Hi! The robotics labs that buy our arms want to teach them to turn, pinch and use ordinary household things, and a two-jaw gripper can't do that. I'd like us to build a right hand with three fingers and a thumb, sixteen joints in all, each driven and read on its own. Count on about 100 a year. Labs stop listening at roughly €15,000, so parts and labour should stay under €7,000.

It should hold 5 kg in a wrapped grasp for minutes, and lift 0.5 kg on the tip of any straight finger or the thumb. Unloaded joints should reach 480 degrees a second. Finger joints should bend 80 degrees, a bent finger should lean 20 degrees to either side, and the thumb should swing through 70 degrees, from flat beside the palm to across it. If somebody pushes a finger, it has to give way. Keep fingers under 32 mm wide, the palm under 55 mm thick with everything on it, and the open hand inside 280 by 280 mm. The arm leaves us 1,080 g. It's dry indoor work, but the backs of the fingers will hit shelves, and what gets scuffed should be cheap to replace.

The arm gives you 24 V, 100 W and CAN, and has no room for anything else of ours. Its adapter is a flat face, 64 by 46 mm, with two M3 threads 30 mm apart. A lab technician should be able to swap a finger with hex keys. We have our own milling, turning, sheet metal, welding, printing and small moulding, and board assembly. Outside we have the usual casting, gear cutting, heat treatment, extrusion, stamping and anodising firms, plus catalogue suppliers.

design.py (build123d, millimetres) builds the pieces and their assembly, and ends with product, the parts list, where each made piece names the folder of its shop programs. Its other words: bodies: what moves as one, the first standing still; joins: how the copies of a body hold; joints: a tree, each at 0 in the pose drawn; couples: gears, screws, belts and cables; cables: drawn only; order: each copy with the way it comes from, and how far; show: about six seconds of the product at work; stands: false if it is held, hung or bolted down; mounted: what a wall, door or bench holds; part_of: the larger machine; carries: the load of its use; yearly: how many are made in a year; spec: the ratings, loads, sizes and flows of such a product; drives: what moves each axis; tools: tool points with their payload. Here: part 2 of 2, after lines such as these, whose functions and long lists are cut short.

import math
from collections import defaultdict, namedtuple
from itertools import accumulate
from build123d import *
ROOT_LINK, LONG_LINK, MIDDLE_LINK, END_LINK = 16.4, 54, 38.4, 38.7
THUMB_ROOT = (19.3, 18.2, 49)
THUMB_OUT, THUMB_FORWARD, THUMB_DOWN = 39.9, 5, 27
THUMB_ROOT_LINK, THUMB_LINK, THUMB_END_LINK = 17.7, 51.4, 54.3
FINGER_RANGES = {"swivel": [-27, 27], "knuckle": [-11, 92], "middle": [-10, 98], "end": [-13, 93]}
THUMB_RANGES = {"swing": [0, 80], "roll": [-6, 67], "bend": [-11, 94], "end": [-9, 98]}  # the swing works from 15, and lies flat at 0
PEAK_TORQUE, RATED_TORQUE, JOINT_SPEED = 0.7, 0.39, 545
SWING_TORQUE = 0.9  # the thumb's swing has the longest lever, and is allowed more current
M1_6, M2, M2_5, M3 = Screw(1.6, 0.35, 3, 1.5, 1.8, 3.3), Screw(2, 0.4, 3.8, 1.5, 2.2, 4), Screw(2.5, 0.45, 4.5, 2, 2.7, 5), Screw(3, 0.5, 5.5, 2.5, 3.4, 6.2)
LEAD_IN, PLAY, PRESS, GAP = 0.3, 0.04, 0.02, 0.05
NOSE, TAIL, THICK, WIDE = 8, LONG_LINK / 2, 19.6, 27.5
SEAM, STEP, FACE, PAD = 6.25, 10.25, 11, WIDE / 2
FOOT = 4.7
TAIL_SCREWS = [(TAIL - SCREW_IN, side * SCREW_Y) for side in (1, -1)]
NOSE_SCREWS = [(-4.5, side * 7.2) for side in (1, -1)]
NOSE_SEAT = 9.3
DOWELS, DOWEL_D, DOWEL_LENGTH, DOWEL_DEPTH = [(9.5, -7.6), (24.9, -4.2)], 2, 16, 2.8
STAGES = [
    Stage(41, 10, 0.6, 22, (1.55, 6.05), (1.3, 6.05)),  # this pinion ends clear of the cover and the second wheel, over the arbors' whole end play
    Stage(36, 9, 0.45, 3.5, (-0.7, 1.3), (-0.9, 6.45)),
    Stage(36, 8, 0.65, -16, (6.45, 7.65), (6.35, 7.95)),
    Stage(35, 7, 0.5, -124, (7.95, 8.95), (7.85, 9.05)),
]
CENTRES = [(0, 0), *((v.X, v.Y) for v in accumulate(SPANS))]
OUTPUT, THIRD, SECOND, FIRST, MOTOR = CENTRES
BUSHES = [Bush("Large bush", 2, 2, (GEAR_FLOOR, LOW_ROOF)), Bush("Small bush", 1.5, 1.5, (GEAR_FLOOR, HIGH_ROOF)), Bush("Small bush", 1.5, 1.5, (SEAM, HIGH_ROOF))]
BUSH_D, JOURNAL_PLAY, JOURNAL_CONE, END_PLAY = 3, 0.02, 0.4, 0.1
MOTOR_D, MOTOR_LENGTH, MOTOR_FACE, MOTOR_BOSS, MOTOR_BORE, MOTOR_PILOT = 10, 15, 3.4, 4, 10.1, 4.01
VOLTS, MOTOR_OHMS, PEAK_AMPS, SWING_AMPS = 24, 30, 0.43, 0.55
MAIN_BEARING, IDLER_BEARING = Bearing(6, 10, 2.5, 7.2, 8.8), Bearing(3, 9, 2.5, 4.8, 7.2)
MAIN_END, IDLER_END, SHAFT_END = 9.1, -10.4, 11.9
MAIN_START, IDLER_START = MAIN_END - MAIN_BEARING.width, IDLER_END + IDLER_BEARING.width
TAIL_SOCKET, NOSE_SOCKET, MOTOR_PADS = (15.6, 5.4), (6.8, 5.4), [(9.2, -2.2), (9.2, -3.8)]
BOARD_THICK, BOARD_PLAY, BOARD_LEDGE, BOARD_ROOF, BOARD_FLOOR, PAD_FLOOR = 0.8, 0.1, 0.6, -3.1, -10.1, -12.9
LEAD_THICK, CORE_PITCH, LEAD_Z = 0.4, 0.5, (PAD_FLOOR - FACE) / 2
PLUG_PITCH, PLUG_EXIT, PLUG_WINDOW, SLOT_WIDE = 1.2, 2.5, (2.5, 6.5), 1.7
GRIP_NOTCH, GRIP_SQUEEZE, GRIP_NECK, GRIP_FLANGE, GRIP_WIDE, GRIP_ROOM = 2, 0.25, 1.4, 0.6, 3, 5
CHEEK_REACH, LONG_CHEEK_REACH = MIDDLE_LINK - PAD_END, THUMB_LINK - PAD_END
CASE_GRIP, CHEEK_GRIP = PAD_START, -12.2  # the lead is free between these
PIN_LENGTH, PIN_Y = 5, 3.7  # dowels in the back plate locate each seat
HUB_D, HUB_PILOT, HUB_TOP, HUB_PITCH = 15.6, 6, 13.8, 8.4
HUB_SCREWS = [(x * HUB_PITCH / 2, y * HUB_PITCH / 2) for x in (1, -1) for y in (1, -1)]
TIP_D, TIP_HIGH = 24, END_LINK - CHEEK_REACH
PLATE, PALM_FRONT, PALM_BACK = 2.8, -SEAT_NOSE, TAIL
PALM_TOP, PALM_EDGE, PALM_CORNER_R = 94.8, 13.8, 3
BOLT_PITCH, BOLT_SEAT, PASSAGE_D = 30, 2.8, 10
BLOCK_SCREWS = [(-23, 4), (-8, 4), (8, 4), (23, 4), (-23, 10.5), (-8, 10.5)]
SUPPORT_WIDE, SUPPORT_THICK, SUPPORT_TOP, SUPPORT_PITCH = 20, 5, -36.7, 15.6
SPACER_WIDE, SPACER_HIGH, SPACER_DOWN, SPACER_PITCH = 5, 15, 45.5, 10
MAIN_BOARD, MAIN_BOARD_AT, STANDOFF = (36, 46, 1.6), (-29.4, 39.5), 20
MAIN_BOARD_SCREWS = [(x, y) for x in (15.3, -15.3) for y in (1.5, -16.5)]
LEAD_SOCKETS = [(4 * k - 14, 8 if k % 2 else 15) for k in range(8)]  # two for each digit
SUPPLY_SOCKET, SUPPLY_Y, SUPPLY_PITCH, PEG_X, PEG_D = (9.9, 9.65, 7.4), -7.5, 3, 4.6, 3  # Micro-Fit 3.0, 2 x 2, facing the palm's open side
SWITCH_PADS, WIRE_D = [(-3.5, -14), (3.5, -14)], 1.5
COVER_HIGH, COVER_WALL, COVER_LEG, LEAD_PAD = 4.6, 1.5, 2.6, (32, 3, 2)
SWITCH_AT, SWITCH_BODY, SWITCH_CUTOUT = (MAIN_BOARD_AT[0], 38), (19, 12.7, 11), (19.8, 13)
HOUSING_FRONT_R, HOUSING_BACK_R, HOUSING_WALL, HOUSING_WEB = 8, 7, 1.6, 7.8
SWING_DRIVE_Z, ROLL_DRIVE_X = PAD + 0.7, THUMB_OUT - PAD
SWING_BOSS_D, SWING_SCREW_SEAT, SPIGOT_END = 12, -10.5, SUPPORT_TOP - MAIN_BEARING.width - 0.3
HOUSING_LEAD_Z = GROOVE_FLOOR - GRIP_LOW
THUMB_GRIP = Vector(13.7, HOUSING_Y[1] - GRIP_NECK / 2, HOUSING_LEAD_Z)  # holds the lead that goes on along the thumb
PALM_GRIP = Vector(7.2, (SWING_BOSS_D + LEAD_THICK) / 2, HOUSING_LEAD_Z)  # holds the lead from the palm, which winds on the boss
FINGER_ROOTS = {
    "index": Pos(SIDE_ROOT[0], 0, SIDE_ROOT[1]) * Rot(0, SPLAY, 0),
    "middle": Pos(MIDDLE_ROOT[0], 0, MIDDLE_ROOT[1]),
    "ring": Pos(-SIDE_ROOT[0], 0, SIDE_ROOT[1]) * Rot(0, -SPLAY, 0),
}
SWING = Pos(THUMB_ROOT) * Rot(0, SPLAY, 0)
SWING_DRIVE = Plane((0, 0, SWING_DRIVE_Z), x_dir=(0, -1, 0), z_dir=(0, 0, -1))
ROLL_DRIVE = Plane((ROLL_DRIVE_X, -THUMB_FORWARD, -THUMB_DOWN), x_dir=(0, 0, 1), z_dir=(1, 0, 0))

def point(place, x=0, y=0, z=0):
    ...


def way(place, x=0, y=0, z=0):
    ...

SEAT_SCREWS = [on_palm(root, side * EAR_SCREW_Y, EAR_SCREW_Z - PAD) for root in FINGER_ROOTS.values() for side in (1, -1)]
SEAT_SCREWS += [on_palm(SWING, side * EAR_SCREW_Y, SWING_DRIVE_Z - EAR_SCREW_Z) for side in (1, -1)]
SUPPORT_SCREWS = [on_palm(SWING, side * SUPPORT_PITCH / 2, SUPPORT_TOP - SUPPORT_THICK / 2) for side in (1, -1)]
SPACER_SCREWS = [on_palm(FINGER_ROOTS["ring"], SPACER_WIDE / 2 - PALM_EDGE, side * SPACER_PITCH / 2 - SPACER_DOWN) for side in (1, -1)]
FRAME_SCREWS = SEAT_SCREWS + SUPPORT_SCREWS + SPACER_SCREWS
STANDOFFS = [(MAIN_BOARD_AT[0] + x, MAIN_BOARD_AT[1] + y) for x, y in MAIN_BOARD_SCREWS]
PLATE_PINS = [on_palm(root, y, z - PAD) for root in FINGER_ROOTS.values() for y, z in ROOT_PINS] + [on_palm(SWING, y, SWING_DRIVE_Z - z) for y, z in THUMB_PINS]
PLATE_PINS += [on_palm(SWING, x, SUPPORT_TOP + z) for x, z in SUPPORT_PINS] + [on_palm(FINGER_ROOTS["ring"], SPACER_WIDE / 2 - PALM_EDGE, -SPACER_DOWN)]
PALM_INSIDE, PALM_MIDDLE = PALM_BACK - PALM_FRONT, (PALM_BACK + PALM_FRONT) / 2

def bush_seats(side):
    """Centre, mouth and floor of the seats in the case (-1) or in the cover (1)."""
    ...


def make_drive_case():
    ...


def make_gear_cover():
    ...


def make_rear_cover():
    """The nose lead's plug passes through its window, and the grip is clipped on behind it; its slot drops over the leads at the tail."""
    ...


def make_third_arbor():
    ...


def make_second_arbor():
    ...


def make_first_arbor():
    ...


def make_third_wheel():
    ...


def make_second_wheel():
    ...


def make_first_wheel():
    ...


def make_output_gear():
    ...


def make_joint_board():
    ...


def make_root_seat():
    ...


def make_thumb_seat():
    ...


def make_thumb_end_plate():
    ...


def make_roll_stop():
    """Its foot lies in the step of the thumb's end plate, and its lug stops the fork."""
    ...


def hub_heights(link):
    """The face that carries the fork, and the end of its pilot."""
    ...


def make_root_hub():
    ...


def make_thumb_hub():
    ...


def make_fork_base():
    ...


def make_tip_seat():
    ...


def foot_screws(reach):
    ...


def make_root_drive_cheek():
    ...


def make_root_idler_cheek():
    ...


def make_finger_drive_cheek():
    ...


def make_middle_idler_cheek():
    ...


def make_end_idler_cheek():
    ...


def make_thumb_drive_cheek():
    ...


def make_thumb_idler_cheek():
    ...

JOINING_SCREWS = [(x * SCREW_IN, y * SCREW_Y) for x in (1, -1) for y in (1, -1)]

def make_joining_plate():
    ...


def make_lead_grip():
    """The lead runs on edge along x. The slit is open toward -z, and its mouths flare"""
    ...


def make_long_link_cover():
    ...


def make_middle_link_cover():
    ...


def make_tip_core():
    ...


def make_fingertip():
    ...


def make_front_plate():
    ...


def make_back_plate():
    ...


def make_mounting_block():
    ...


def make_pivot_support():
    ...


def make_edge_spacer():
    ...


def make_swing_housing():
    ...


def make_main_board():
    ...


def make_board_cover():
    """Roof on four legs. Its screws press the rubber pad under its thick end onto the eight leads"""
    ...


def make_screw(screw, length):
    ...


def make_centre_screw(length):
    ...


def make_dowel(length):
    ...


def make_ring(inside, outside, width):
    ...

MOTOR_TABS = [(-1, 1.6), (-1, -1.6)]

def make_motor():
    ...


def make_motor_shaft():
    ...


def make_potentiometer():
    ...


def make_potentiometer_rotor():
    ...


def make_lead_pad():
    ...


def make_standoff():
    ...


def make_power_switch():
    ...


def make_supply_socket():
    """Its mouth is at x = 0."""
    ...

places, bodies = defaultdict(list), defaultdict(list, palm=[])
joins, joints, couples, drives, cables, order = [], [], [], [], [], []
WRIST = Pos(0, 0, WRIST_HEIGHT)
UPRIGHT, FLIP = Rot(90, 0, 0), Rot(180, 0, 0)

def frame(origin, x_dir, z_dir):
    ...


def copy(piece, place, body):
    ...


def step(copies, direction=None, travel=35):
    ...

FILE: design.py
def group(name, *steps):
    order.append({"group": name, "steps": list(steps)})
    return "@" + name


def screws(size, place, centres, seat_z, body, side=1):
    """The step that drives screws whose heads bear at seat_z and look along side x z."""
    turn = Location() if side > 0 else FLIP
    return step([copy(f"Screw {size}", place * Pos(x, y, seat_z) * turn, body) for x, y in centres], way(place, z=side), 45)


def bearing(kind, place, housing, fixed, turning):
    outer, inner = copy(f"{kind} bearing outer", place, fixed), copy(f"{kind} bearing inner", place, turning)
    joins.append([outer, housing, "glue"])  # the glue is retaining compound
    return [outer, inner]


def bushes(place, side, housing, body):
    """The step that presses three bushes into a case (-1) or a cover (1)."""
    turn = Location() if side > 0 else FLIP
    pressed = [copy(bush.piece, place * Pos(*centre, mouth) * turn, body) for bush, (centre, mouth, _) in zip(BUSHES, bush_seats(side))]
    joins.extend([bush, housing, "press"] for bush in pressed)
    return step(pressed, way(place, z=-side))


def grip(place, holder, body):
    """A grip on a lead that runs along x, squeezed in a notch that is open toward +z."""
    rubber = copy("Lead grip", place, body)
    joins.append([rubber, holder, "press"])
    return rubber


# A drive with its back open, the steps that close it once its leads are plugged in, its output shaft and its case
Drive = namedtuple("Drive", "place unit closing shaft case")


def drive(name, place, parent, child, limits, rides=False, lid="Gear cover", sense=1, nose_lead=True, peak=PEAK_TORQUE):
    """One joint with its drive. The case is on the parent link, or, if it rides, on the child."""
    fixed, turning = (child, parent) if rides else (parent, child)
    up, down = way(place, z=1), way(place, z=-1)
    joints.append({"name": name, "type": "hinge", "on": parent, "moves": child, "at": point(place), "axis": way(place, z=sense), "range": limits})
    case, cover, rear = (copy(piece, place, fixed) for piece in ("Drive case", lid, "Rear cover"))
    output = copy("Output gear", place, turning)
    dowels = [copy("Dowel", place * Pos(x, y, -DOWEL_LENGTH / 2), fixed) for x, y in DOWELS]
    motor = copy("Motor", place * Pos(MOTOR), fixed)
    joins.extend([[motor, case, "glue"], *([dowel, case, "press"] for dowel in dowels)])

    gears, driven, driven_joint, sign = [], output, name, sense * (-1 if rides else 1)
    for k, (stage, rank) in enumerate(zip(STAGES, ("Third", "Second", "First", None))):
        body, axis = f"{name} {rank.lower()} gear" if rank else f"{name} rotor", place * Pos(CENTRES[k + 1])
        pinion = copy(f"{rank} arbor" if rank else "Motor shaft", axis * Rot(0, 0, stage.heading + 180), body)
        joints.append({"name": body, "type": "hinge", "on": fixed, "moves": body, "at": point(axis), "axis": up})
        couples.append({"follows": body, "drive": driven_joint, "ratio": -sign * stage.teeth / stage.leaves, "between": [pinion, driven]})
        if rank:
            driven = copy(f"{rank} wheel", axis * Rot(0, 0, STAGES[k + 1].heading + 180 / STAGES[k + 1].teeth), body)
            driven_joint, sign = body, 1
            joins.append([pinion, driven, "press"])
            gears.append(group(body, step(pinion), step(driven, up if k else down, 8)))
    drives.append({"joint": name, "by": [motor, pinion], "rated": RATED_TORQUE, "peak": peak, "speed": JOINT_SPEED, "brake": False})

    main = bearing("Main", place * Pos(0, 0, MAIN_START), cover, fixed, turning)
    idler = bearing("Idler", place * Pos(0, 0, IDLER_END), rear, fixed, turning)
    board, on_board = copy("Joint board", place * Pos(0, 0, -SEAM), fixed), place * Pos(0, 0, BOARD_THICK - SEAM)
    pot = [copy("Potentiometer", on_board, fixed), copy("Potentiometer rotor", on_board * Rot(0, 0, STAGES[0].heading), turning)]
    joins.extend([[pot[0], board, "solder"], [board, case, "glue"]])  # a dot of silicone keeps the zero from wandering
    joins.append([pot[1], output, "glue"])  # locking varnish, so that the wiper follows each reversal
    unit = group(
        f"{name} drive",
        step(case), bushes(place, -1, case, fixed), step([motor, pinion], down), step(dowels, up),
        step(gears[0], up), step(output, up), step(gears[1], up), step(gears[2], up),
        step(group(f"{name} gear cover", step(cover), bushes(place, 1, cover, fixed), step(main, down)), up),
        screws("M1.6x6", place, NOSE_SCREWS, NOSE_SEAT, fixed),
        *([step(copy("Roll stop", place, fixed), up)] if lid == "Thumb end plate" else []),
        *([] if lid == "Gear cover" else [screws("M2x10", place, TAIL_SCREWS, PAD - M2.d, fixed)]),
        step(group(f"{name} board", step(board), step(pot, up)), down),
    )
    closing = [
        step(group(f"{name} rear cover", step(rear), step(idler, up), *([step(grip(place * Pos(CASE_GRIP + GRIP_NECK / 2, 0, LEAD_Z), rear, fixed), up)] if nose_lead else [])), down),
        *([] if lid == "Thumb end plate" else [screws("M1.6x6", place, NOSE_SCREWS, -NOSE_SEAT, fixed, -1)]),
    ]
    return Drive(place, unit, closing, output, case)


def on_square(piece, joint, body, place=None):
    """Pressed on, with up to 1 kN, while the shaft's pivot is bare and stands in a cupped anvil, so that no bearing takes the force."""
    horned = copy(piece, place or joint.place, body)
    joins.append([joint.shaft, horned, "press"])
    return horned


def root_hub(joint, piece, body):
    """Steps that put a hub on the output of a swivel or roll drive."""
    return [step(on_square(piece, joint, body), way(joint.place, z=1)), screws("M2x5", joint.place, [OUTPUT], HUB_TOP, body)]


def fork_base(joint, link, body):
    """Steps that screw a fork's base to that hub."""
    place, top = joint.place, hub_heights(link)[0]
    return [step(copy("Fork base", place * Pos(0, 0, top) * Rot(0, 0, 90), body), way(place, z=1)), screws("M2x5", place, HUB_SCREWS, top + FOOT / 2, body)]


def drive_side(joint, piece, reach, size, body, between, rides=False):
    """Steps that fix a cheek on a drive's square, and bring in what lies against it."""
    place = joint.place
    cheek, centre = step(on_square(piece, joint, body), way(place, z=1)), step(copy("Centre screw", place * Pos(0, 0, PAD), body), way(place, z=1), 45)
    foot = screws(size, place, foot_screws(reach), PAD - M2.d, body)
    first, last = (foot, centre) if rides else (centre, foot)
    return [cheek, first, step(between, way(place, z=-1)), last]


def idler_side(joint, piece, reach, size, body, gripped=True):
    """Steps that clip a grip on the plugged lead, at its mark, and screw the second cheek down over grip, loop and pivot."""
    place, outside = joint.place, way(joint.place, z=-1)
    cheek = copy(piece, place, body)
    clipped = [step(grip(place * Pos(CHEEK_GRIP - GRIP_NECK / 2, 0, LEAD_Z), cheek, body), outside)] if gripped else []
    return [*clipped, step(cheek, outside), screws(size, place, foot_screws(reach), M2.d - PAD, body, -1)]


def back_cover(piece, body, *under):
    """The step that sticks a cover, by acrylic tape on its rib, to the cases of a link's drives."""
    place = under[0].place * frame((0, THICK / 2, 0), (1, 0, 0), (0, 1, 0))
    cover = copy(piece, place, body)
    joins.extend([cover, joint.case, "glue"] for joint in under)
    return step(cover, way(place, z=1))


def joining_plate(place, turn, far_size, body):
    """Steps that join one side of a drive's tail to what lies against it."""
    at = place * Pos(TAIL, 0, 0) * turn
    return [step(copy("Joining plate", at, body), way(at, z=1)), screws("M2x10", at, JOINING_SCREWS[2:], PAD - M2.d, body), screws(far_size, at, JOINING_SCREWS[:2], PAD - M2.d, body)]


def fingertip(name, place, body):
    on_seat = place * Pos(0, 0, FOOT)
    core, rubber = copy("Tip core", on_seat, body), copy("Fingertip", on_seat, body)
    joins.append([rubber, core, "overmould"])
    moulded = group(f"{name} rubber", step(core), step(rubber, way(place, z=1)))
    return group(f"{name} tip", step(copy("Tip seat", place, body)), step(moulded, way(place, z=1)), screws("M2.5x6", place, [OUTPUT], M2_5.d, body, -1))


def across(root, height, heading):
    """A bending drive whose axis lies at that height of a digit, with its tail outward (1) or inward (-1)."""
    return root * frame((0, 0, height), (0, 0, heading), (1, 0, 0))


def finger(name, root):
    fork, long, middle, end = (f"{name} {link}" for link in ("fork", "long link", "middle link", "end link"))
    heights = list(accumulate((ROOT_LINK, LONG_LINK, MIDDLE_LINK)))
    at = [root * frame((0, 0, -PAD), (0, 1, 0), (0, 0, 1)), *(across(root, z, heading) for z, heading in zip(heights, (1, -1, -1)))]
    swivel = drive(f"{name} swivel", at[0], "palm", fork, FINGER_RANGES["swivel"], lid="Root seat")
    knuckle = drive(f"{name} knuckle", at[1], fork, long, FINGER_RANGES["knuckle"], rides=True)
    second = drive(f"{name} middle", at[2], long, middle, FINGER_RANGES["middle"])
    last = drive(f"{name} end", at[3], middle, end, FINGER_RANGES["end"], nose_lead=False)
    pair = group(
        f"{name} pair",
        step(knuckle.unit), step(second.unit, way(root, z=1)), *joining_plate(at[1], Location(), "M2x10", long),
        *knuckle.closing, *second.closing, *joining_plate(at[1], FLIP, "M2x10", long),
    )
    tip = fingertip(name, root * Pos(0, 0, heights[2] + CHEEK_REACH - FOOT), end)
    return at, group(
        f"{name} finger",
        step(swivel.unit), *swivel.closing, screws("M2x8", at[0], TAIL_SCREWS, -STEP, "palm", -1),
        *root_hub(swivel, "Root hub", fork), *fork_base(swivel, ROOT_LINK, fork),
        *drive_side(knuckle, "Root drive cheek", CHEEK_REACH, "M2x5", fork, pair, rides=True), *idler_side(knuckle, "Root idler cheek", CHEEK_REACH, "M2x5", fork),
        *drive_side(second, "Finger drive cheek", CHEEK_REACH, "M2x10", middle, last.unit), *last.closing, *idler_side(second, "Middle idler cheek", CHEEK_REACH, "M2x10", middle),
        *drive_side(last, "Finger drive cheek", CHEEK_REACH, "M2x5", end, tip), *idler_side(last, "End idler cheek", CHEEK_REACH, "M2x5", end, gripped=False),
        back_cover("Long link cover", long, second, knuckle), back_cover("Middle link cover", middle, last),
    )


def thumb(swing, root):
    block, fork, first, end = (f"thumb {link}" for link in ("block", "fork", "first link", "end link"))
    up, down = way(swing, z=1), way(swing, z=-1)
    at = [swing * SWING_DRIVE.location, swing * ROLL_DRIVE.location, across(root, THUMB_ROOT_LINK, 1), across(root, THUMB_ROOT_LINK + THUMB_LINK, 1)]
    swinger = drive("thumb swing", at[0], "palm", block, THUMB_RANGES["swing"], lid="Thumb seat", peak=SWING_TORQUE)
    roller = drive("thumb roll", at[1], block, fork, THUMB_RANGES["roll"], lid="Thumb end plate", nose_lead=False)
    bender = drive("thumb bend", at[2], fork, first, THUMB_RANGES["bend"], rides=True)
    last = drive("thumb end", at[3], first, end, THUMB_RANGES["end"], rides=True)
    housing, support = on_square("Swing housing", swinger, block, swing), copy("Pivot support", swing * Pos(0, PALM_MIDDLE - THUMB_ROOT[1], SUPPORT_TOP), "palm")
    pivot = bearing("Main", swing * Pos(0, 0, SUPPORT_TOP - MAIN_BEARING.width), support, "palm", block)
    tip = fingertip("thumb", root * Pos(0, 0, THUMB_ROOT_LINK + THUMB_LINK + THUMB_END_LINK - TIP_HIGH - FOOT), end)
    tipped = group(
        "thumb last link",
        step(last.unit), *last.closing, step(tip, way(root, z=1)), *joining_plate(at[3], Location(), "M2x5", end), *joining_plate(at[3], FLIP, "M2x5", end),
    )
    web = HOUSING_WEB - ROLL_DRIVE_X
    # The hub goes on before the housing hides the far end of its shaft
    roll_unit = group("thumb roll unit", step(roller.unit), *roller.closing, screws("M2x8", at[1], TAIL_SCREWS[1:], -STEP, block, -1), *root_hub(roller, "Thumb hub", fork))
    housed = group(
        "thumb housing",
        step(housing), step(roll_unit, way(swing, x=1)), screws("M1.6x16", at[1], NOSE_SCREWS, web, block, -1), screws("M2x16", at[1], TAIL_SCREWS[:1], web, block, -1),
        step([grip(swing * Pos(THUMB_GRIP) * Rot(0, 0, 90), housing, block), grip(swing * Pos(PALM_GRIP), housing, block)], up),
    )
    return at, group(
        "thumb",
        step(swinger.unit), *swinger.closing, screws("M2x8", at[0], TAIL_SCREWS, -STEP, "palm", -1),
        step(housed, down), screws("M2x16", swing, [OUTPUT], SWING_SCREW_SEAT, block, -1),
        step(group("thumb pivot", step(support), step(pivot, up)), down),
        *fork_base(roller, THUMB_ROOT_LINK, fork),
        *drive_side(bender, "Root drive cheek", CHEEK_REACH, "M2x5", fork, bender.unit, rides=True),
        *drive_side(last, "Thumb drive cheek", LONG_CHEEK_REACH, "M2x10", first, tipped, rides=True), *bender.closing,
        *idler_side(bender, "Root idler cheek", CHEEK_REACH, "M2x5", fork), *idler_side(last, "Thumb idler cheek", LONG_CHEEK_REACH, "M2x10", first),
    )


THUMB = WRIST * SWING * frame((THUMB_OUT, -THUMB_FORWARD, -THUMB_DOWN), (0, -1, 0), (1, 0, 0))
digits = {name: finger(name, WRIST * root) for name, root in FINGER_ROOTS.items()} | {"thumb": thumb(WRIST * SWING, THUMB)}

FRONT, BACK = WRIST * Pos(0, PALM_FRONT, 0) * UPRIGHT, WRIST * Pos(0, PALM_BACK + PLATE, 0) * UPRIGHT
BOARD, SWITCH, BLOCK = BACK * Pos(*MAIN_BOARD_AT, PLATE + STANDOFF), BACK * Pos(SWITCH_AT) * FLIP, WRIST * Pos(0, PALM_MIDDLE, 0)
FORWARD, BACKWARD, BELOW = (0, -1, 0), (0, 1, 0), (0, 0, -1)
pins = [copy("Plate dowel", BACK * Pos(x, y), "palm") for x, y in PLATE_PINS]
wired = group("main board", step(copy("Main board", BOARD, "palm")), step(copy("Supply socket", BOARD * Pos(-MAIN_BOARD[0] / 2, SUPPLY_Y) * FLIP, "palm"), BACKWARD))
ON_BOARD = BOARD * Pos(0, 0, MAIN_BOARD[2])
padded = group("board cover", step(copy("Board cover", ON_BOARD, "palm")), step(copy("Lead pad", ON_BOARD * Pos(0, (MAIN_BOARD[1] - LEAD_PAD[1]) / 2), "palm"), BACKWARD))
order += [
    step(copy("Back plate", BACK, "palm")), step(pins, BACKWARD),
    step(copy("Power switch", SWITCH, "palm"), BACKWARD),
    step([copy("Standoff", BACK * Pos(x, y, PLATE), "palm") for x, y in STANDOFFS], FORWARD), screws("M2x5", BACK, STANDOFFS, M2.d, "palm", -1),
    step(copy("Edge spacer", WRIST * FINGER_ROOTS["ring"] * Pos(SPACER_WIDE / 2 - PALM_EDGE, PALM_MIDDLE, -SPACER_DOWN), "palm"), FORWARD),
    screws("M2x5", BACK, SPACER_SCREWS, M2.d, "palm", -1),
]
for k, (name, (_, unit)) in enumerate(digits.items()):
    order += [step(unit, FORWARD, 60), screws("M2x5", BACK, SEAT_SCREWS[2 * k:2 * k + 2] + SUPPORT_SCREWS * (name == "thumb"), M2.d, "palm", -1)]
order += [
    step(wired, FORWARD), step(padded, FORWARD), screws("M2x10", BOARD, MAIN_BOARD_SCREWS, MAIN_BOARD[2] + COVER_HIGH, "palm"),
    step(copy("Front plate", FRONT, "palm"), FORWARD), screws("M2x5", FRONT, FRAME_SCREWS, PLATE - M2.d, "palm"),
    step(copy("Mounting block", BLOCK, "palm"), BELOW), screws("M2x8", BACK, BLOCK_SCREWS, M2.d, "palm", -1), screws("M2x8", FRONT, BLOCK_SCREWS, PLATE - M2.d, "palm"),
]
joins += [["Power switch-1", "Back plate-1", "snap"], ["Supply socket-1", "Main board-1", "solder"], ["Lead pad-1", "Board cover-1", "glue"]]
joins += [[pin, "Back plate-1", "press"] for pin in pins]  # m6 in H7 holes that are open to the outside: pressed in wet with retaining compound


# Wiring. A way is a list of corners, which the wires round. Where a plug, grip or pad sets how a lead lies, across is the step from core to core.

Corner = namedtuple("Corner", "link at radius across")
FIXED_BEND, MOVING_BEND, PLUG_HIGH = 2, 5, 0.85
ON_EDGE, FLAT, FANNED = (0, 0, CORE_PITCH), (0, CORE_PITCH, 0), (0, PLUG_PITCH, 0)
NOSE_WAY, TAIL_WAY, PAIR_WAY = [(13.7, 0, LEAD_Z)], [(22.3, 0, LEAD_Z)], [(23.4, 0, -SEAM - PLUG_HIGH)]
LOOP = [(7, 0), (1.3, -7.6), (-3.8, -7.6), (-9.5, 0)]
GUIDE_WAY = [(-14.8, 0, LEAD_Z)]


def on(link, place, points, radius=FIXED_BEND, across=None):
    return [Corner(link, Vector(point(place, *p)), radius, across and Vector(way(place, *across))) for p in points]


def legs(corners):
    """Each inner corner, with the directions into it and out of it."""
    headings = [(b.at - a.at).normalized() for a, b in zip(corners, corners[1:])]
    return list(zip(corners[1:], headings, headings[1:]))


def wire(d, colour, corners):
    bends = legs(corners)
    through = [(corners[0].link, corners[0].at, bends[0][1])]
    for (link, at, radius, _), into, out in bends:
        reach = max(radius * (out - into).length / (out + into).length, d / 2)
        through += [(link, at - into * reach, into), (link, at + out * reach, out)]
    through.append((corners[-1].link, corners[-1].at, out))
    cables.append({"d": d, "finish": f"{colour} plastic", "through": [[link, tuple(at), tuple(heading)] for link, at, heading in through]})


def lead(start, between, end):
    """Three cores side by side, pole to pole. The lead takes each free bend over its flat side, and twists between the bends."""
    corners = [*start, *between, *end[::-1]]
    steps = [start[0].across, *(c.across or into.cross(out).normalized() * CORE_PITCH for c, into, out in legs(corners)), end[0].across]
    twists = [a.get_angle(b) for a, b in zip(steps, steps[1:])]
    flips = [twist > 90 for twist in twists]
    if sum(flips) % 2:
        flips[twists.index(min(twists, key=lambda twist: abs(twist - 90)))] ^= True
    for core in (-1, 0, 1):
        wire(LEAD_THICK, "black", [c._replace(at=c.at + aside * core * (-1) ** count) for c, aside, count in zip(corners, steps, accumulate([0, *flips]))])


def plug(link, place, straight):
    """The first two corners of a lead, which leaves its socket along x."""
    return on(link, place, [(PLUG_EXIT + x, 0, PLUG_HIGH) for x in (0, straight)], across=FANNED)


def nose_plug(link, place):
    return plug(link, place * Pos(*NOSE_SOCKET, -SEAM) * FLIP, 3.1)


def tail_plug(link, place):
    return plug(link, place * Pos(*TAIL_SOCKET, -SEAM) * FLIP, 1.8)


def over_joint(place, case, fork, front=1):
    """From the nose socket through the cover's grip, and round the back of the pivot to the cheek's grip."""
    loop = [(x, front * y, LEAD_Z) for x, y in LOOP]
    return on(case, place, NOSE_WAY, across=ON_EDGE) + on(case, place, loop[:2], MOVING_BEND) + on(fork, place, loop[2:], MOVING_BEND)


def out_of_drive(place):
    """From the nose socket of a drive in the palm through the cover's grip, and off to one side."""
    return on("palm", place, [*NOSE_WAY, (6, 0, LEAD_Z), (2.5, 8, LEAD_Z)], across=ON_EDGE)


def to_main_board(k, start, between):
    socket = ON_BOARD * Pos(LEAD_SOCKETS[k]) * Rot(0, 0, 90)
    edge = MAIN_BOARD[1] / 2 - LEAD_SOCKETS[k][1]
    clamped = on("palm", socket, [(edge + 3, 0, LEAD_THICK / 2), (edge - LEAD_PAD[1] - 0.2, 0, LEAD_THICK / 2)], across=FLAT)
    lead(start, between + on("palm", WRIST, PALM_WAYS[k], MOVING_BEND) + clamped, plug("palm", socket, 0.6))


# To the main board's sockets in turn: each finger's knuckle and swivel from the ring finger on, then the thumb's swing and roll.
# The knuckles' leads hang in a bow from which the swivel draws, and the roll's in one from which the swing draws.
PALM_WAYS = [
    [(-54, 19, 77), (-52, 10, 66)],
    [(-53, -6, 66), (-40, -6, 66)],
    [(-13, 19, 80), (-28, 10, 68)],
    [(-26, -3, 68)],
    [(28, 17, 83), (14, -6, 84), (9.5, -7.5, 76), (9.5, -7.5, 65), (-20, 0, 66)],
    [(31, 25.5, 62), (30.5, 25.8, 78), (12, 26, 78), (10, 26, 65), (-16, 16, 66)],
    [(11, 24.5, 77.5), (10.5, 24.3, 66), (-14, 12, 66)],
    [(-6, 16, 62), (-9, 6, 66)],
]

for k, name in enumerate(reversed(FINGER_ROOTS)):
    swivel, knuckle, second, last = digits[name][0]
    fork, long, middle = (f"{name} {link}" for link in ("fork", "long link", "middle link"))
    into_palm = on(fork, knuckle, GUIDE_WAY) + on("palm", WRIST * FINGER_ROOTS[name], [(LEAD_Z, 10, -4.2)], MOVING_BEND)
    to_main_board(2 * k, nose_plug(long, knuckle), over_joint(knuckle, long, fork) + into_palm)
    to_main_board(2 * k + 1, nose_plug("palm", swivel), out_of_drive(swivel))
    lead(tail_plug(long, knuckle), on(long, knuckle, PAIR_WAY) + on(long, second, PAIR_WAY), tail_plug(long, second))
    lead(nose_plug(long, second), over_joint(second, long, middle, -1) + on(middle, last, TAIL_WAY, across=ON_EDGE), tail_plug(middle, last))

swinger, roller, bender, last = digits["thumb"][0]
block, fork, first, end = (f"thumb {link}" for link in ("block", "fork", "first link", "end link"))
to_main_board(6, nose_plug("palm", swinger), out_of_drive(swinger))
# The roll drive's two leads pass under the head of its tail screw
round_boss = on(block, roller, [(14.5, 5.4, -12.1), (22, 2.2, -12.1), (25.45, 1.6, -13.2)]) + on(block, WRIST * SWING, [(12.7, PALM_GRIP.Y, HOUSING_LEAD_Z)], across=ON_EDGE)
to_main_board(7, nose_plug(block, roller), round_boss + on("palm", WRIST * SWING, [(-30, PALM_GRIP.Y, HOUSING_LEAD_Z)], MOVING_BEND, ON_EDGE))
# The roll draws from a bow on the back of its drive, between the housing's grip and the cheek's
behind_roll = on(block, roller, [(22.6, 0.3, -10.6), (25.45, -0.8, -12.5)])
behind_roll += on(block, WRIST * SWING, [(13.4, 3.6, HOUSING_LEAD_Z), THUMB_GRIP - (0, 2, 0)], across=ON_EDGE) + on(block, WRIST * SWING, [THUMB_GRIP + (0, 7, 0)], MOVING_BEND, ON_EDGE)
behind_roll += on(block, roller, [(8, -14, -2), (-12, -13, 9.7)], MOVING_BEND) + on(fork, bender, GUIDE_WAY, across=ON_EDGE)
lead(tail_plug(block, roller), behind_roll + over_joint(bender, first, fork)[::-1], nose_plug(first, bender))
lead(nose_plug(end, last), over_joint(last, end, first) + on(first, bender, TAIL_WAY, across=ON_EDGE), tail_plug(first, bender))

for k, place in enumerate(places["Drive case"]):
    link = next(body for body, members in bodies.items() if f"Drive case-{k + 1}" in members)
    for colour, (dx, dy), (x, y) in zip(("red", "blue"), MOTOR_TABS, MOTOR_PADS):
        tab_x, tab_y, tab_z = MOTOR[0] + dx, MOTOR[1] + dy, MOTOR_FACE - MOTOR_LENGTH - 0.7
        wire(0.4, colour, on(link, place, [(tab_x - 0.4, tab_y, tab_z), (11.2, tab_y, tab_z), (11.2, y, -9.8), (x, y, -7.2), (x, y, -SEAM)], 1.5))

for x, y in SWITCH_PADS:
    wire(WIRE_D, "red", on("palm", BOARD, [(x, SWITCH_AT[1] - MAIN_BOARD_AT[1] - 2.4, -7), (x, y, -7), (x, y, 0)], 4 * WIRE_D))


def copies(piece, shape):
    return [place * shape for place in places[piece]]


if __name__ == "__main__":
    assembly = Compound(children=[
        *copies("Front plate", make_front_plate()),  # Front plate
        *copies("Back plate", make_back_plate()),  # Back plate
        *copies("Mounting block", make_mounting_block()),  # Mounting block
        *copies("Pivot support", make_pivot_support()),  # Pivot support
        *copies("Edge spacer", make_edge_spacer()),  # Edge spacer
        *copies("Main board", make_main_board()),  # Main board
        *copies("Board cover", make_board_cover()),  # Board cover

        *copies("Root seat", make_root_seat()),  # Root seat
        *copies("Thumb seat", make_thumb_seat()),  # Thumb seat
        *copies("Swing housing", make_swing_housing()),  # Swing housing
        *copies("Thumb end plate", make_thumb_end_plate()),  # Thumb end plate
        *copies("Roll stop", make_roll_stop()),  # Roll stop
        *copies("Drive case", make_drive_case()),  # Drive case
        *copies("Gear cover", make_gear_cover()),  # Gear cover
        *copies("Rear cover", make_rear_cover()),  # Rear cover
        *copies("First arbor", make_first_arbor()),  # First arbor
        *copies("First wheel", make_first_wheel()),  # First wheel
        *copies("Second arbor", make_second_arbor()),  # Second arbor
        *copies("Second wheel", make_second_wheel()),  # Second wheel
        *copies("Third arbor", make_third_arbor()),  # Third arbor
        *copies("Third wheel", make_third_wheel()),  # Third wheel
        *copies("Output gear", make_output_gear()),  # Output gear
        *copies("Joint board", make_joint_board()),  # Joint board
        *copies("Root hub", make_root_hub()),  # Root hub
        *copies("Thumb hub", make_thumb_hub()),  # Thumb hub
        *copies("Fork base", make_fork_base()),  # Fork base
        *copies("Root drive cheek", make_root_drive_cheek()),  # Root drive cheek
        *copies("Root idler cheek", make_root_idler_cheek()),  # Root idler cheek
        *copies("Finger drive cheek", make_finger_drive_cheek()),  # Finger drive cheek
        *copies("Middle idler cheek", make_middle_idler_cheek()),  # Middle idler cheek
        *copies("End idler cheek", make_end_idler_cheek()),  # End idler cheek
        *copies("Thumb drive cheek", make_thumb_drive_cheek()),  # Thumb drive cheek
        *copies("Thumb idler cheek", make_thumb_idler_cheek()),  # Thumb idler cheek
        *copies("Joining plate", make_joining_plate()),  # Joining plate
        *copies("Long link cover", make_long_link_cover()),  # Long link cover
        *copies("Middle link cover", make_middle_link_cover()),  # Middle link cover
        *copies("Lead grip", make_lead_grip()),  # Lead grip
        *copies("Tip seat", make_tip_seat()),  # Tip seat
        *copies("Tip core", make_tip_core()),  # Tip core
        *copies("Fingertip", make_fingertip()),  # Fingertip
        *copies("Motor", make_motor()),  # Motor
        *copies("Motor shaft", make_motor_shaft()),  # Motor shaft
        *copies("Potentiometer", make_potentiometer()),  # Potentiometer
        *copies("Potentiometer rotor", make_potentiometer_rotor()),  # Potentiometer rotor
        *copies("Large bush", make_ring(BUSHES[0].bore, BUSH_D + PRESS, BUSHES[0].length)),  # Large bush
        *copies("Small bush", make_ring(BUSHES[1].bore, BUSH_D + PRESS, BUSHES[1].length)),  # Small bush
        *copies("Dowel", make_dowel(DOWEL_LENGTH)),  # Dowel
        *copies("Plate dowel", make_dowel(PIN_LENGTH)),  # Plate dowel
        *copies("Supply socket", make_supply_socket()),  # Supply socket
        *copies("Standoff", make_standoff()),  # Standoff
        *copies("Power switch", make_power_switch()),  # Power switch
        *copies("Lead pad", make_lead_pad()),  # Lead pad
        *copies("Main bearing outer", make_ring(MAIN_BEARING.outer_land, MAIN_BEARING.outside, MAIN_BEARING.width)),  # Main bearing outer
        *copies("Main bearing inner", make_ring(MAIN_BEARING.bore, MAIN_BEARING.inner_land, MAIN_BEARING.width)),  # Main bearing inner
        *copies("Idler bearing outer", make_ring(IDLER_BEARING.outer_land, IDLER_BEARING.outside, IDLER_BEARING.width)),  # Idler bearing outer
        *copies("Idler bearing inner", make_ring(IDLER_BEARING.bore, IDLER_BEARING.inner_land, IDLER_BEARING.width)),  # Idler bearing inner
        *copies("Centre screw", make_centre_screw(5)),  # Centre screw
        *copies("Screw M1.6x6", make_screw(M1_6, 6)),  # Screw M1.6x6
        *copies("Screw M1.6x16", make_screw(M1_6, 16)),  # Screw M1.6x16
        *copies("Screw M2x5", make_screw(M2, 5)),  # Screw M2x5
        *copies("Screw M2x8", make_screw(M2, 8)),  # Screw M2x8
        *copies("Screw M2x10", make_screw(M2, 10)),  # Screw M2x10
        *copies("Screw M2x16", make_screw(M2, 16)),  # Screw M2x16
        *copies("Screw M2.5x6", make_screw(M2_5, 6)),  # Screw M2.5x6
    ])


def made(material, finish, *names):
    return {name: {"folder": name.lower().replace(" ", "_"), "material": material, "finish": finish} for name in names}


def bought(name, finish, material, **grams):
    return {piece.replace("_", " "): {"bought": name, "finish": finish, "material": material, "grams": g} for piece, g in grams.items()}


def pose(thumb_angles, **finger_angles):
    move = {f"thumb {joint}": angle for joint, angle in zip(THUMB_RANGES, thumb_angles)}
    return move | {f"{name} {joint}": angle for name in FINGER_ROOTS for joint, angle in zip(FINGER_RANGES, finger_angles.get(name, (0, 0, 0, 0)))}


product = {
    "name": "Allegro Hand, right: robot hand with four digits and sixteen joints",
    "yearly": 100,
    "pieces": {
        **made("magnesium AZ31B", "aluminium", "Front plate", "Back plate", "Root seat", "Thumb seat", "Thumb end plate", "Drive case", "Gear cover", "Rear cover"),  # looks like the aluminium
        **made("aluminium 6061-T6", "aluminium", "Mounting block", "Pivot support", "Edge spacer", "Swing housing"),
        **made("aluminium 6061-T6", "aluminium", "Root hub", "Thumb hub", "Fork base", "Joining plate", "Roll stop", "Tip seat", "Tip core"),
        **made("aluminium 6061-T6", "aluminium", "Root drive cheek", "Root idler cheek", "Finger drive cheek", "Middle idler cheek", "End idler cheek", "Thumb drive cheek", "Thumb idler cheek"),
        **made("case-hardening steel 16MnCr5", "steel", "First arbor", "Second arbor", "Third arbor", "Second wheel", "Third wheel", "Output gear"),
        **made("brass C360", "brass", "First wheel"),
        **made("FR4", "green plastic", "Main board", "Joint board"),
        **made("ABS", "dark grey plastic", "Board cover"),
        **made("ABS", "#c4c7cb plastic", "Long link cover", "Middle link cover"),
        **made("silicone", "#e4e4e2 rubber", "Fingertip", "Lead grip"),
        **bought(f"coreless DC motor 10 x 15, neodymium magnet, {VOLTS} V, 33500 rpm, {MOTOR_OHMS} ohm, 6.8 mNm/A, winding to 125 C, with pinion 7 teeth module 0.3", "steel", "steel", Motor=6, Motor_shaft=0.15),
        **bought("hollow-shaft rotary potentiometer 10k, 11 mm, 4 mm D bore", "black plastic", "PPS", Potentiometer=0.3, Potentiometer_rotor=0.05),
        **bought("ball bearing MR106, 6 x 10 x 2.5", "steel", "bearing steel 100Cr6", Main_bearing_outer=0.35, Main_bearing_inner=0.25),
        **bought("ball bearing MR93, 3 x 9 x 2.5", "steel", "bearing steel 100Cr6", Idler_bearing_outer=0.5, Idler_bearing_inner=0.25),
        **bought("oil-filled sintered bronze bush 2 x 3 x 2", "bronze", "sintered bronze", Large_bush=0.05),
        **bought("oil-filled sintered bronze bush 1.5 x 3 x 1.5", "bronze", "sintered bronze", Small_bush=0.05),
        **bought("self-adhesive rubber strip 3 x 2, cut to 32", "black rubber", "rubber CR", Lead_pad=0.27),
        **bought("Molex Micro-Fit 3.0 header 43045-0400, keyed and latching, 4 poles, 8.5 A", "black plastic", "LCP", Supply_socket=1),
        "Standoff": {"bought": "hexagon spacer M2 x 20, 4 across flats, tapped at both ends", "finish": "aluminium", "material": "aluminium", "grams": 0.7,
                     "threads": [{"male": False, "d": M2.d, "pitch": M2.pitch, "from": [0, 0, z], "to": [0, 0, abs(z - 6)]} for z in (0, STANDOFF)]},
        "Power switch": {"bought": "SWITCH rocker"},
        "Dowel": {"bought": f"ISO2338 {DOWEL_D}x{DOWEL_LENGTH}"},
        "Plate dowel": {"bought": f"ISO2338 {DOWEL_D}x{PIN_LENGTH}"},
        "Centre screw": {"bought": "ISO10642 M2x5"},
        **{piece: {"bought": piece.replace("Screw", "ISO4762")} for piece in places if piece.startswith("Screw")},
    },
    "bodies": dict(bodies),
    "joins": joins,
    "joints": joints,
    "couples": couples,
    # 33500 rpm / 369 = 545 degrees a second without load. 6.8 mNm/A x 369 x 0.66 = 1.66 N m an ampere: 0.39 at 0.24 A, 0.70 at 0.43 A, 0.90 at 0.55 A.
    # The bridge sets these currents, and the motor has more in hand: stalled, it would take 0.8 A cold and 0.6 A with its winding at 100 C.
    # 0.24 A is for good: 2.2 W hot, at 30 K/W from the winding through the bonded case to the air, gives 90 C. The peaks are for a few seconds.
    "drives": drives,
    # With 0.5 kg on its tip, a straight finger asks 0.67 N m of its knuckle, and the straight thumb 0.87 N m of its swing: both lift it at their peak.
    # To hold, the gears' friction helps: 0.87 N m x 0.66 / 369 = 1.6 mNm, or 0.23 A, and a knuckle takes 0.18 A, so both hold it for good.
    "tools": [
        {"on": "Front plate-1", "at": point(WRIST, 0, -45, 80), "payload_kg": 5},
        *({"on": f"Fingertip-{k + 1}", "at": point(place, z=TIP_HIGH - TIP_D / 2), "payload_kg": 0.5} for k, place in enumerate(places["Fingertip"])),
    ],
    # Rails: 24 V from the supply socket, through the 8 A fuse and the power switch. These and the board bear sixteen motors at their peak, 7 A.
    #   24 V to each digit through its own 2 A fuse: a finger takes 1.7 A and the thumb 1.85 A at most. No lead or plug (AWG 30, 1.5 A) takes over 1.3 A.
    #   3.3 V 0.1 A from a converter on the main board, ahead of the digits' fuses, and from a regulator on each joint board.
    # Each motor: two wires to the DRV8231A bridge of its joint board, which limits and measures its current. From these readings the joint's
    #   ATtiny826 keeps its peak, works out the winding's heat and eases off to 0.24 A, and the main controller keeps the hand within its 100 W supply.
    # Each potentiometer and thermistor: on its joint board, read by the ATtiny826.
    # Joint boards: leads of 24 V, ground and serial data, two a digit: one to the drive in the palm, one from drive to drive along the digit.
    # Over a bending joint 28 of lead stand on edge between two grips, clear of the cheek and the cover from -11 to 98 degrees. They bend to R4 at
    #   the least, ten times their thickness, and their strands work at +-0.08 % strain, half of what the alloy bears for good.
    # The arm's cable, with 24 V and CAN, plugs into the supply socket. The stop button is in the outside supply; it and the switch cut all drives.
    "cables": cables,
    "order": order,
    "show": [
        {"move": pose((60, 20, 25, 40), index=(0, 50, 55, 35), middle=(0, 10, 15, 10), ring=(0, 5, 10, 5)), "seconds": 1.3},
        {"move": pose((20, 0, 10, 10), index=(20, 40, 20, 10), middle=(0, 40, 20, 10), ring=(-20, 40, 20, 10)), "seconds": 1.1},
        {"move": pose((78, 15, 10, 55), index=(0, 60, 70, 55), middle=(0, 60, 70, 55), ring=(0, 60, 70, 55)), "seconds": 1.4},
        {"move": pose((70, 55, 55, 45)), "seconds": 1.2},
        {"move": pose((0, 0, 0, 0)), "seconds": 1},
    ],
    "stands": False,
    "mounted": ["Mounting block-1"],
    "part_of": "robot arm",
    "carries": [{"on": ["Front plate-1"], "newtons": 49}],
    "spec": {"grams": 1080, "volts": VOLTS, "watts": 100, "mates": [["Mounting block-1", f"holes {BOLT_PITCH}"]]},
}
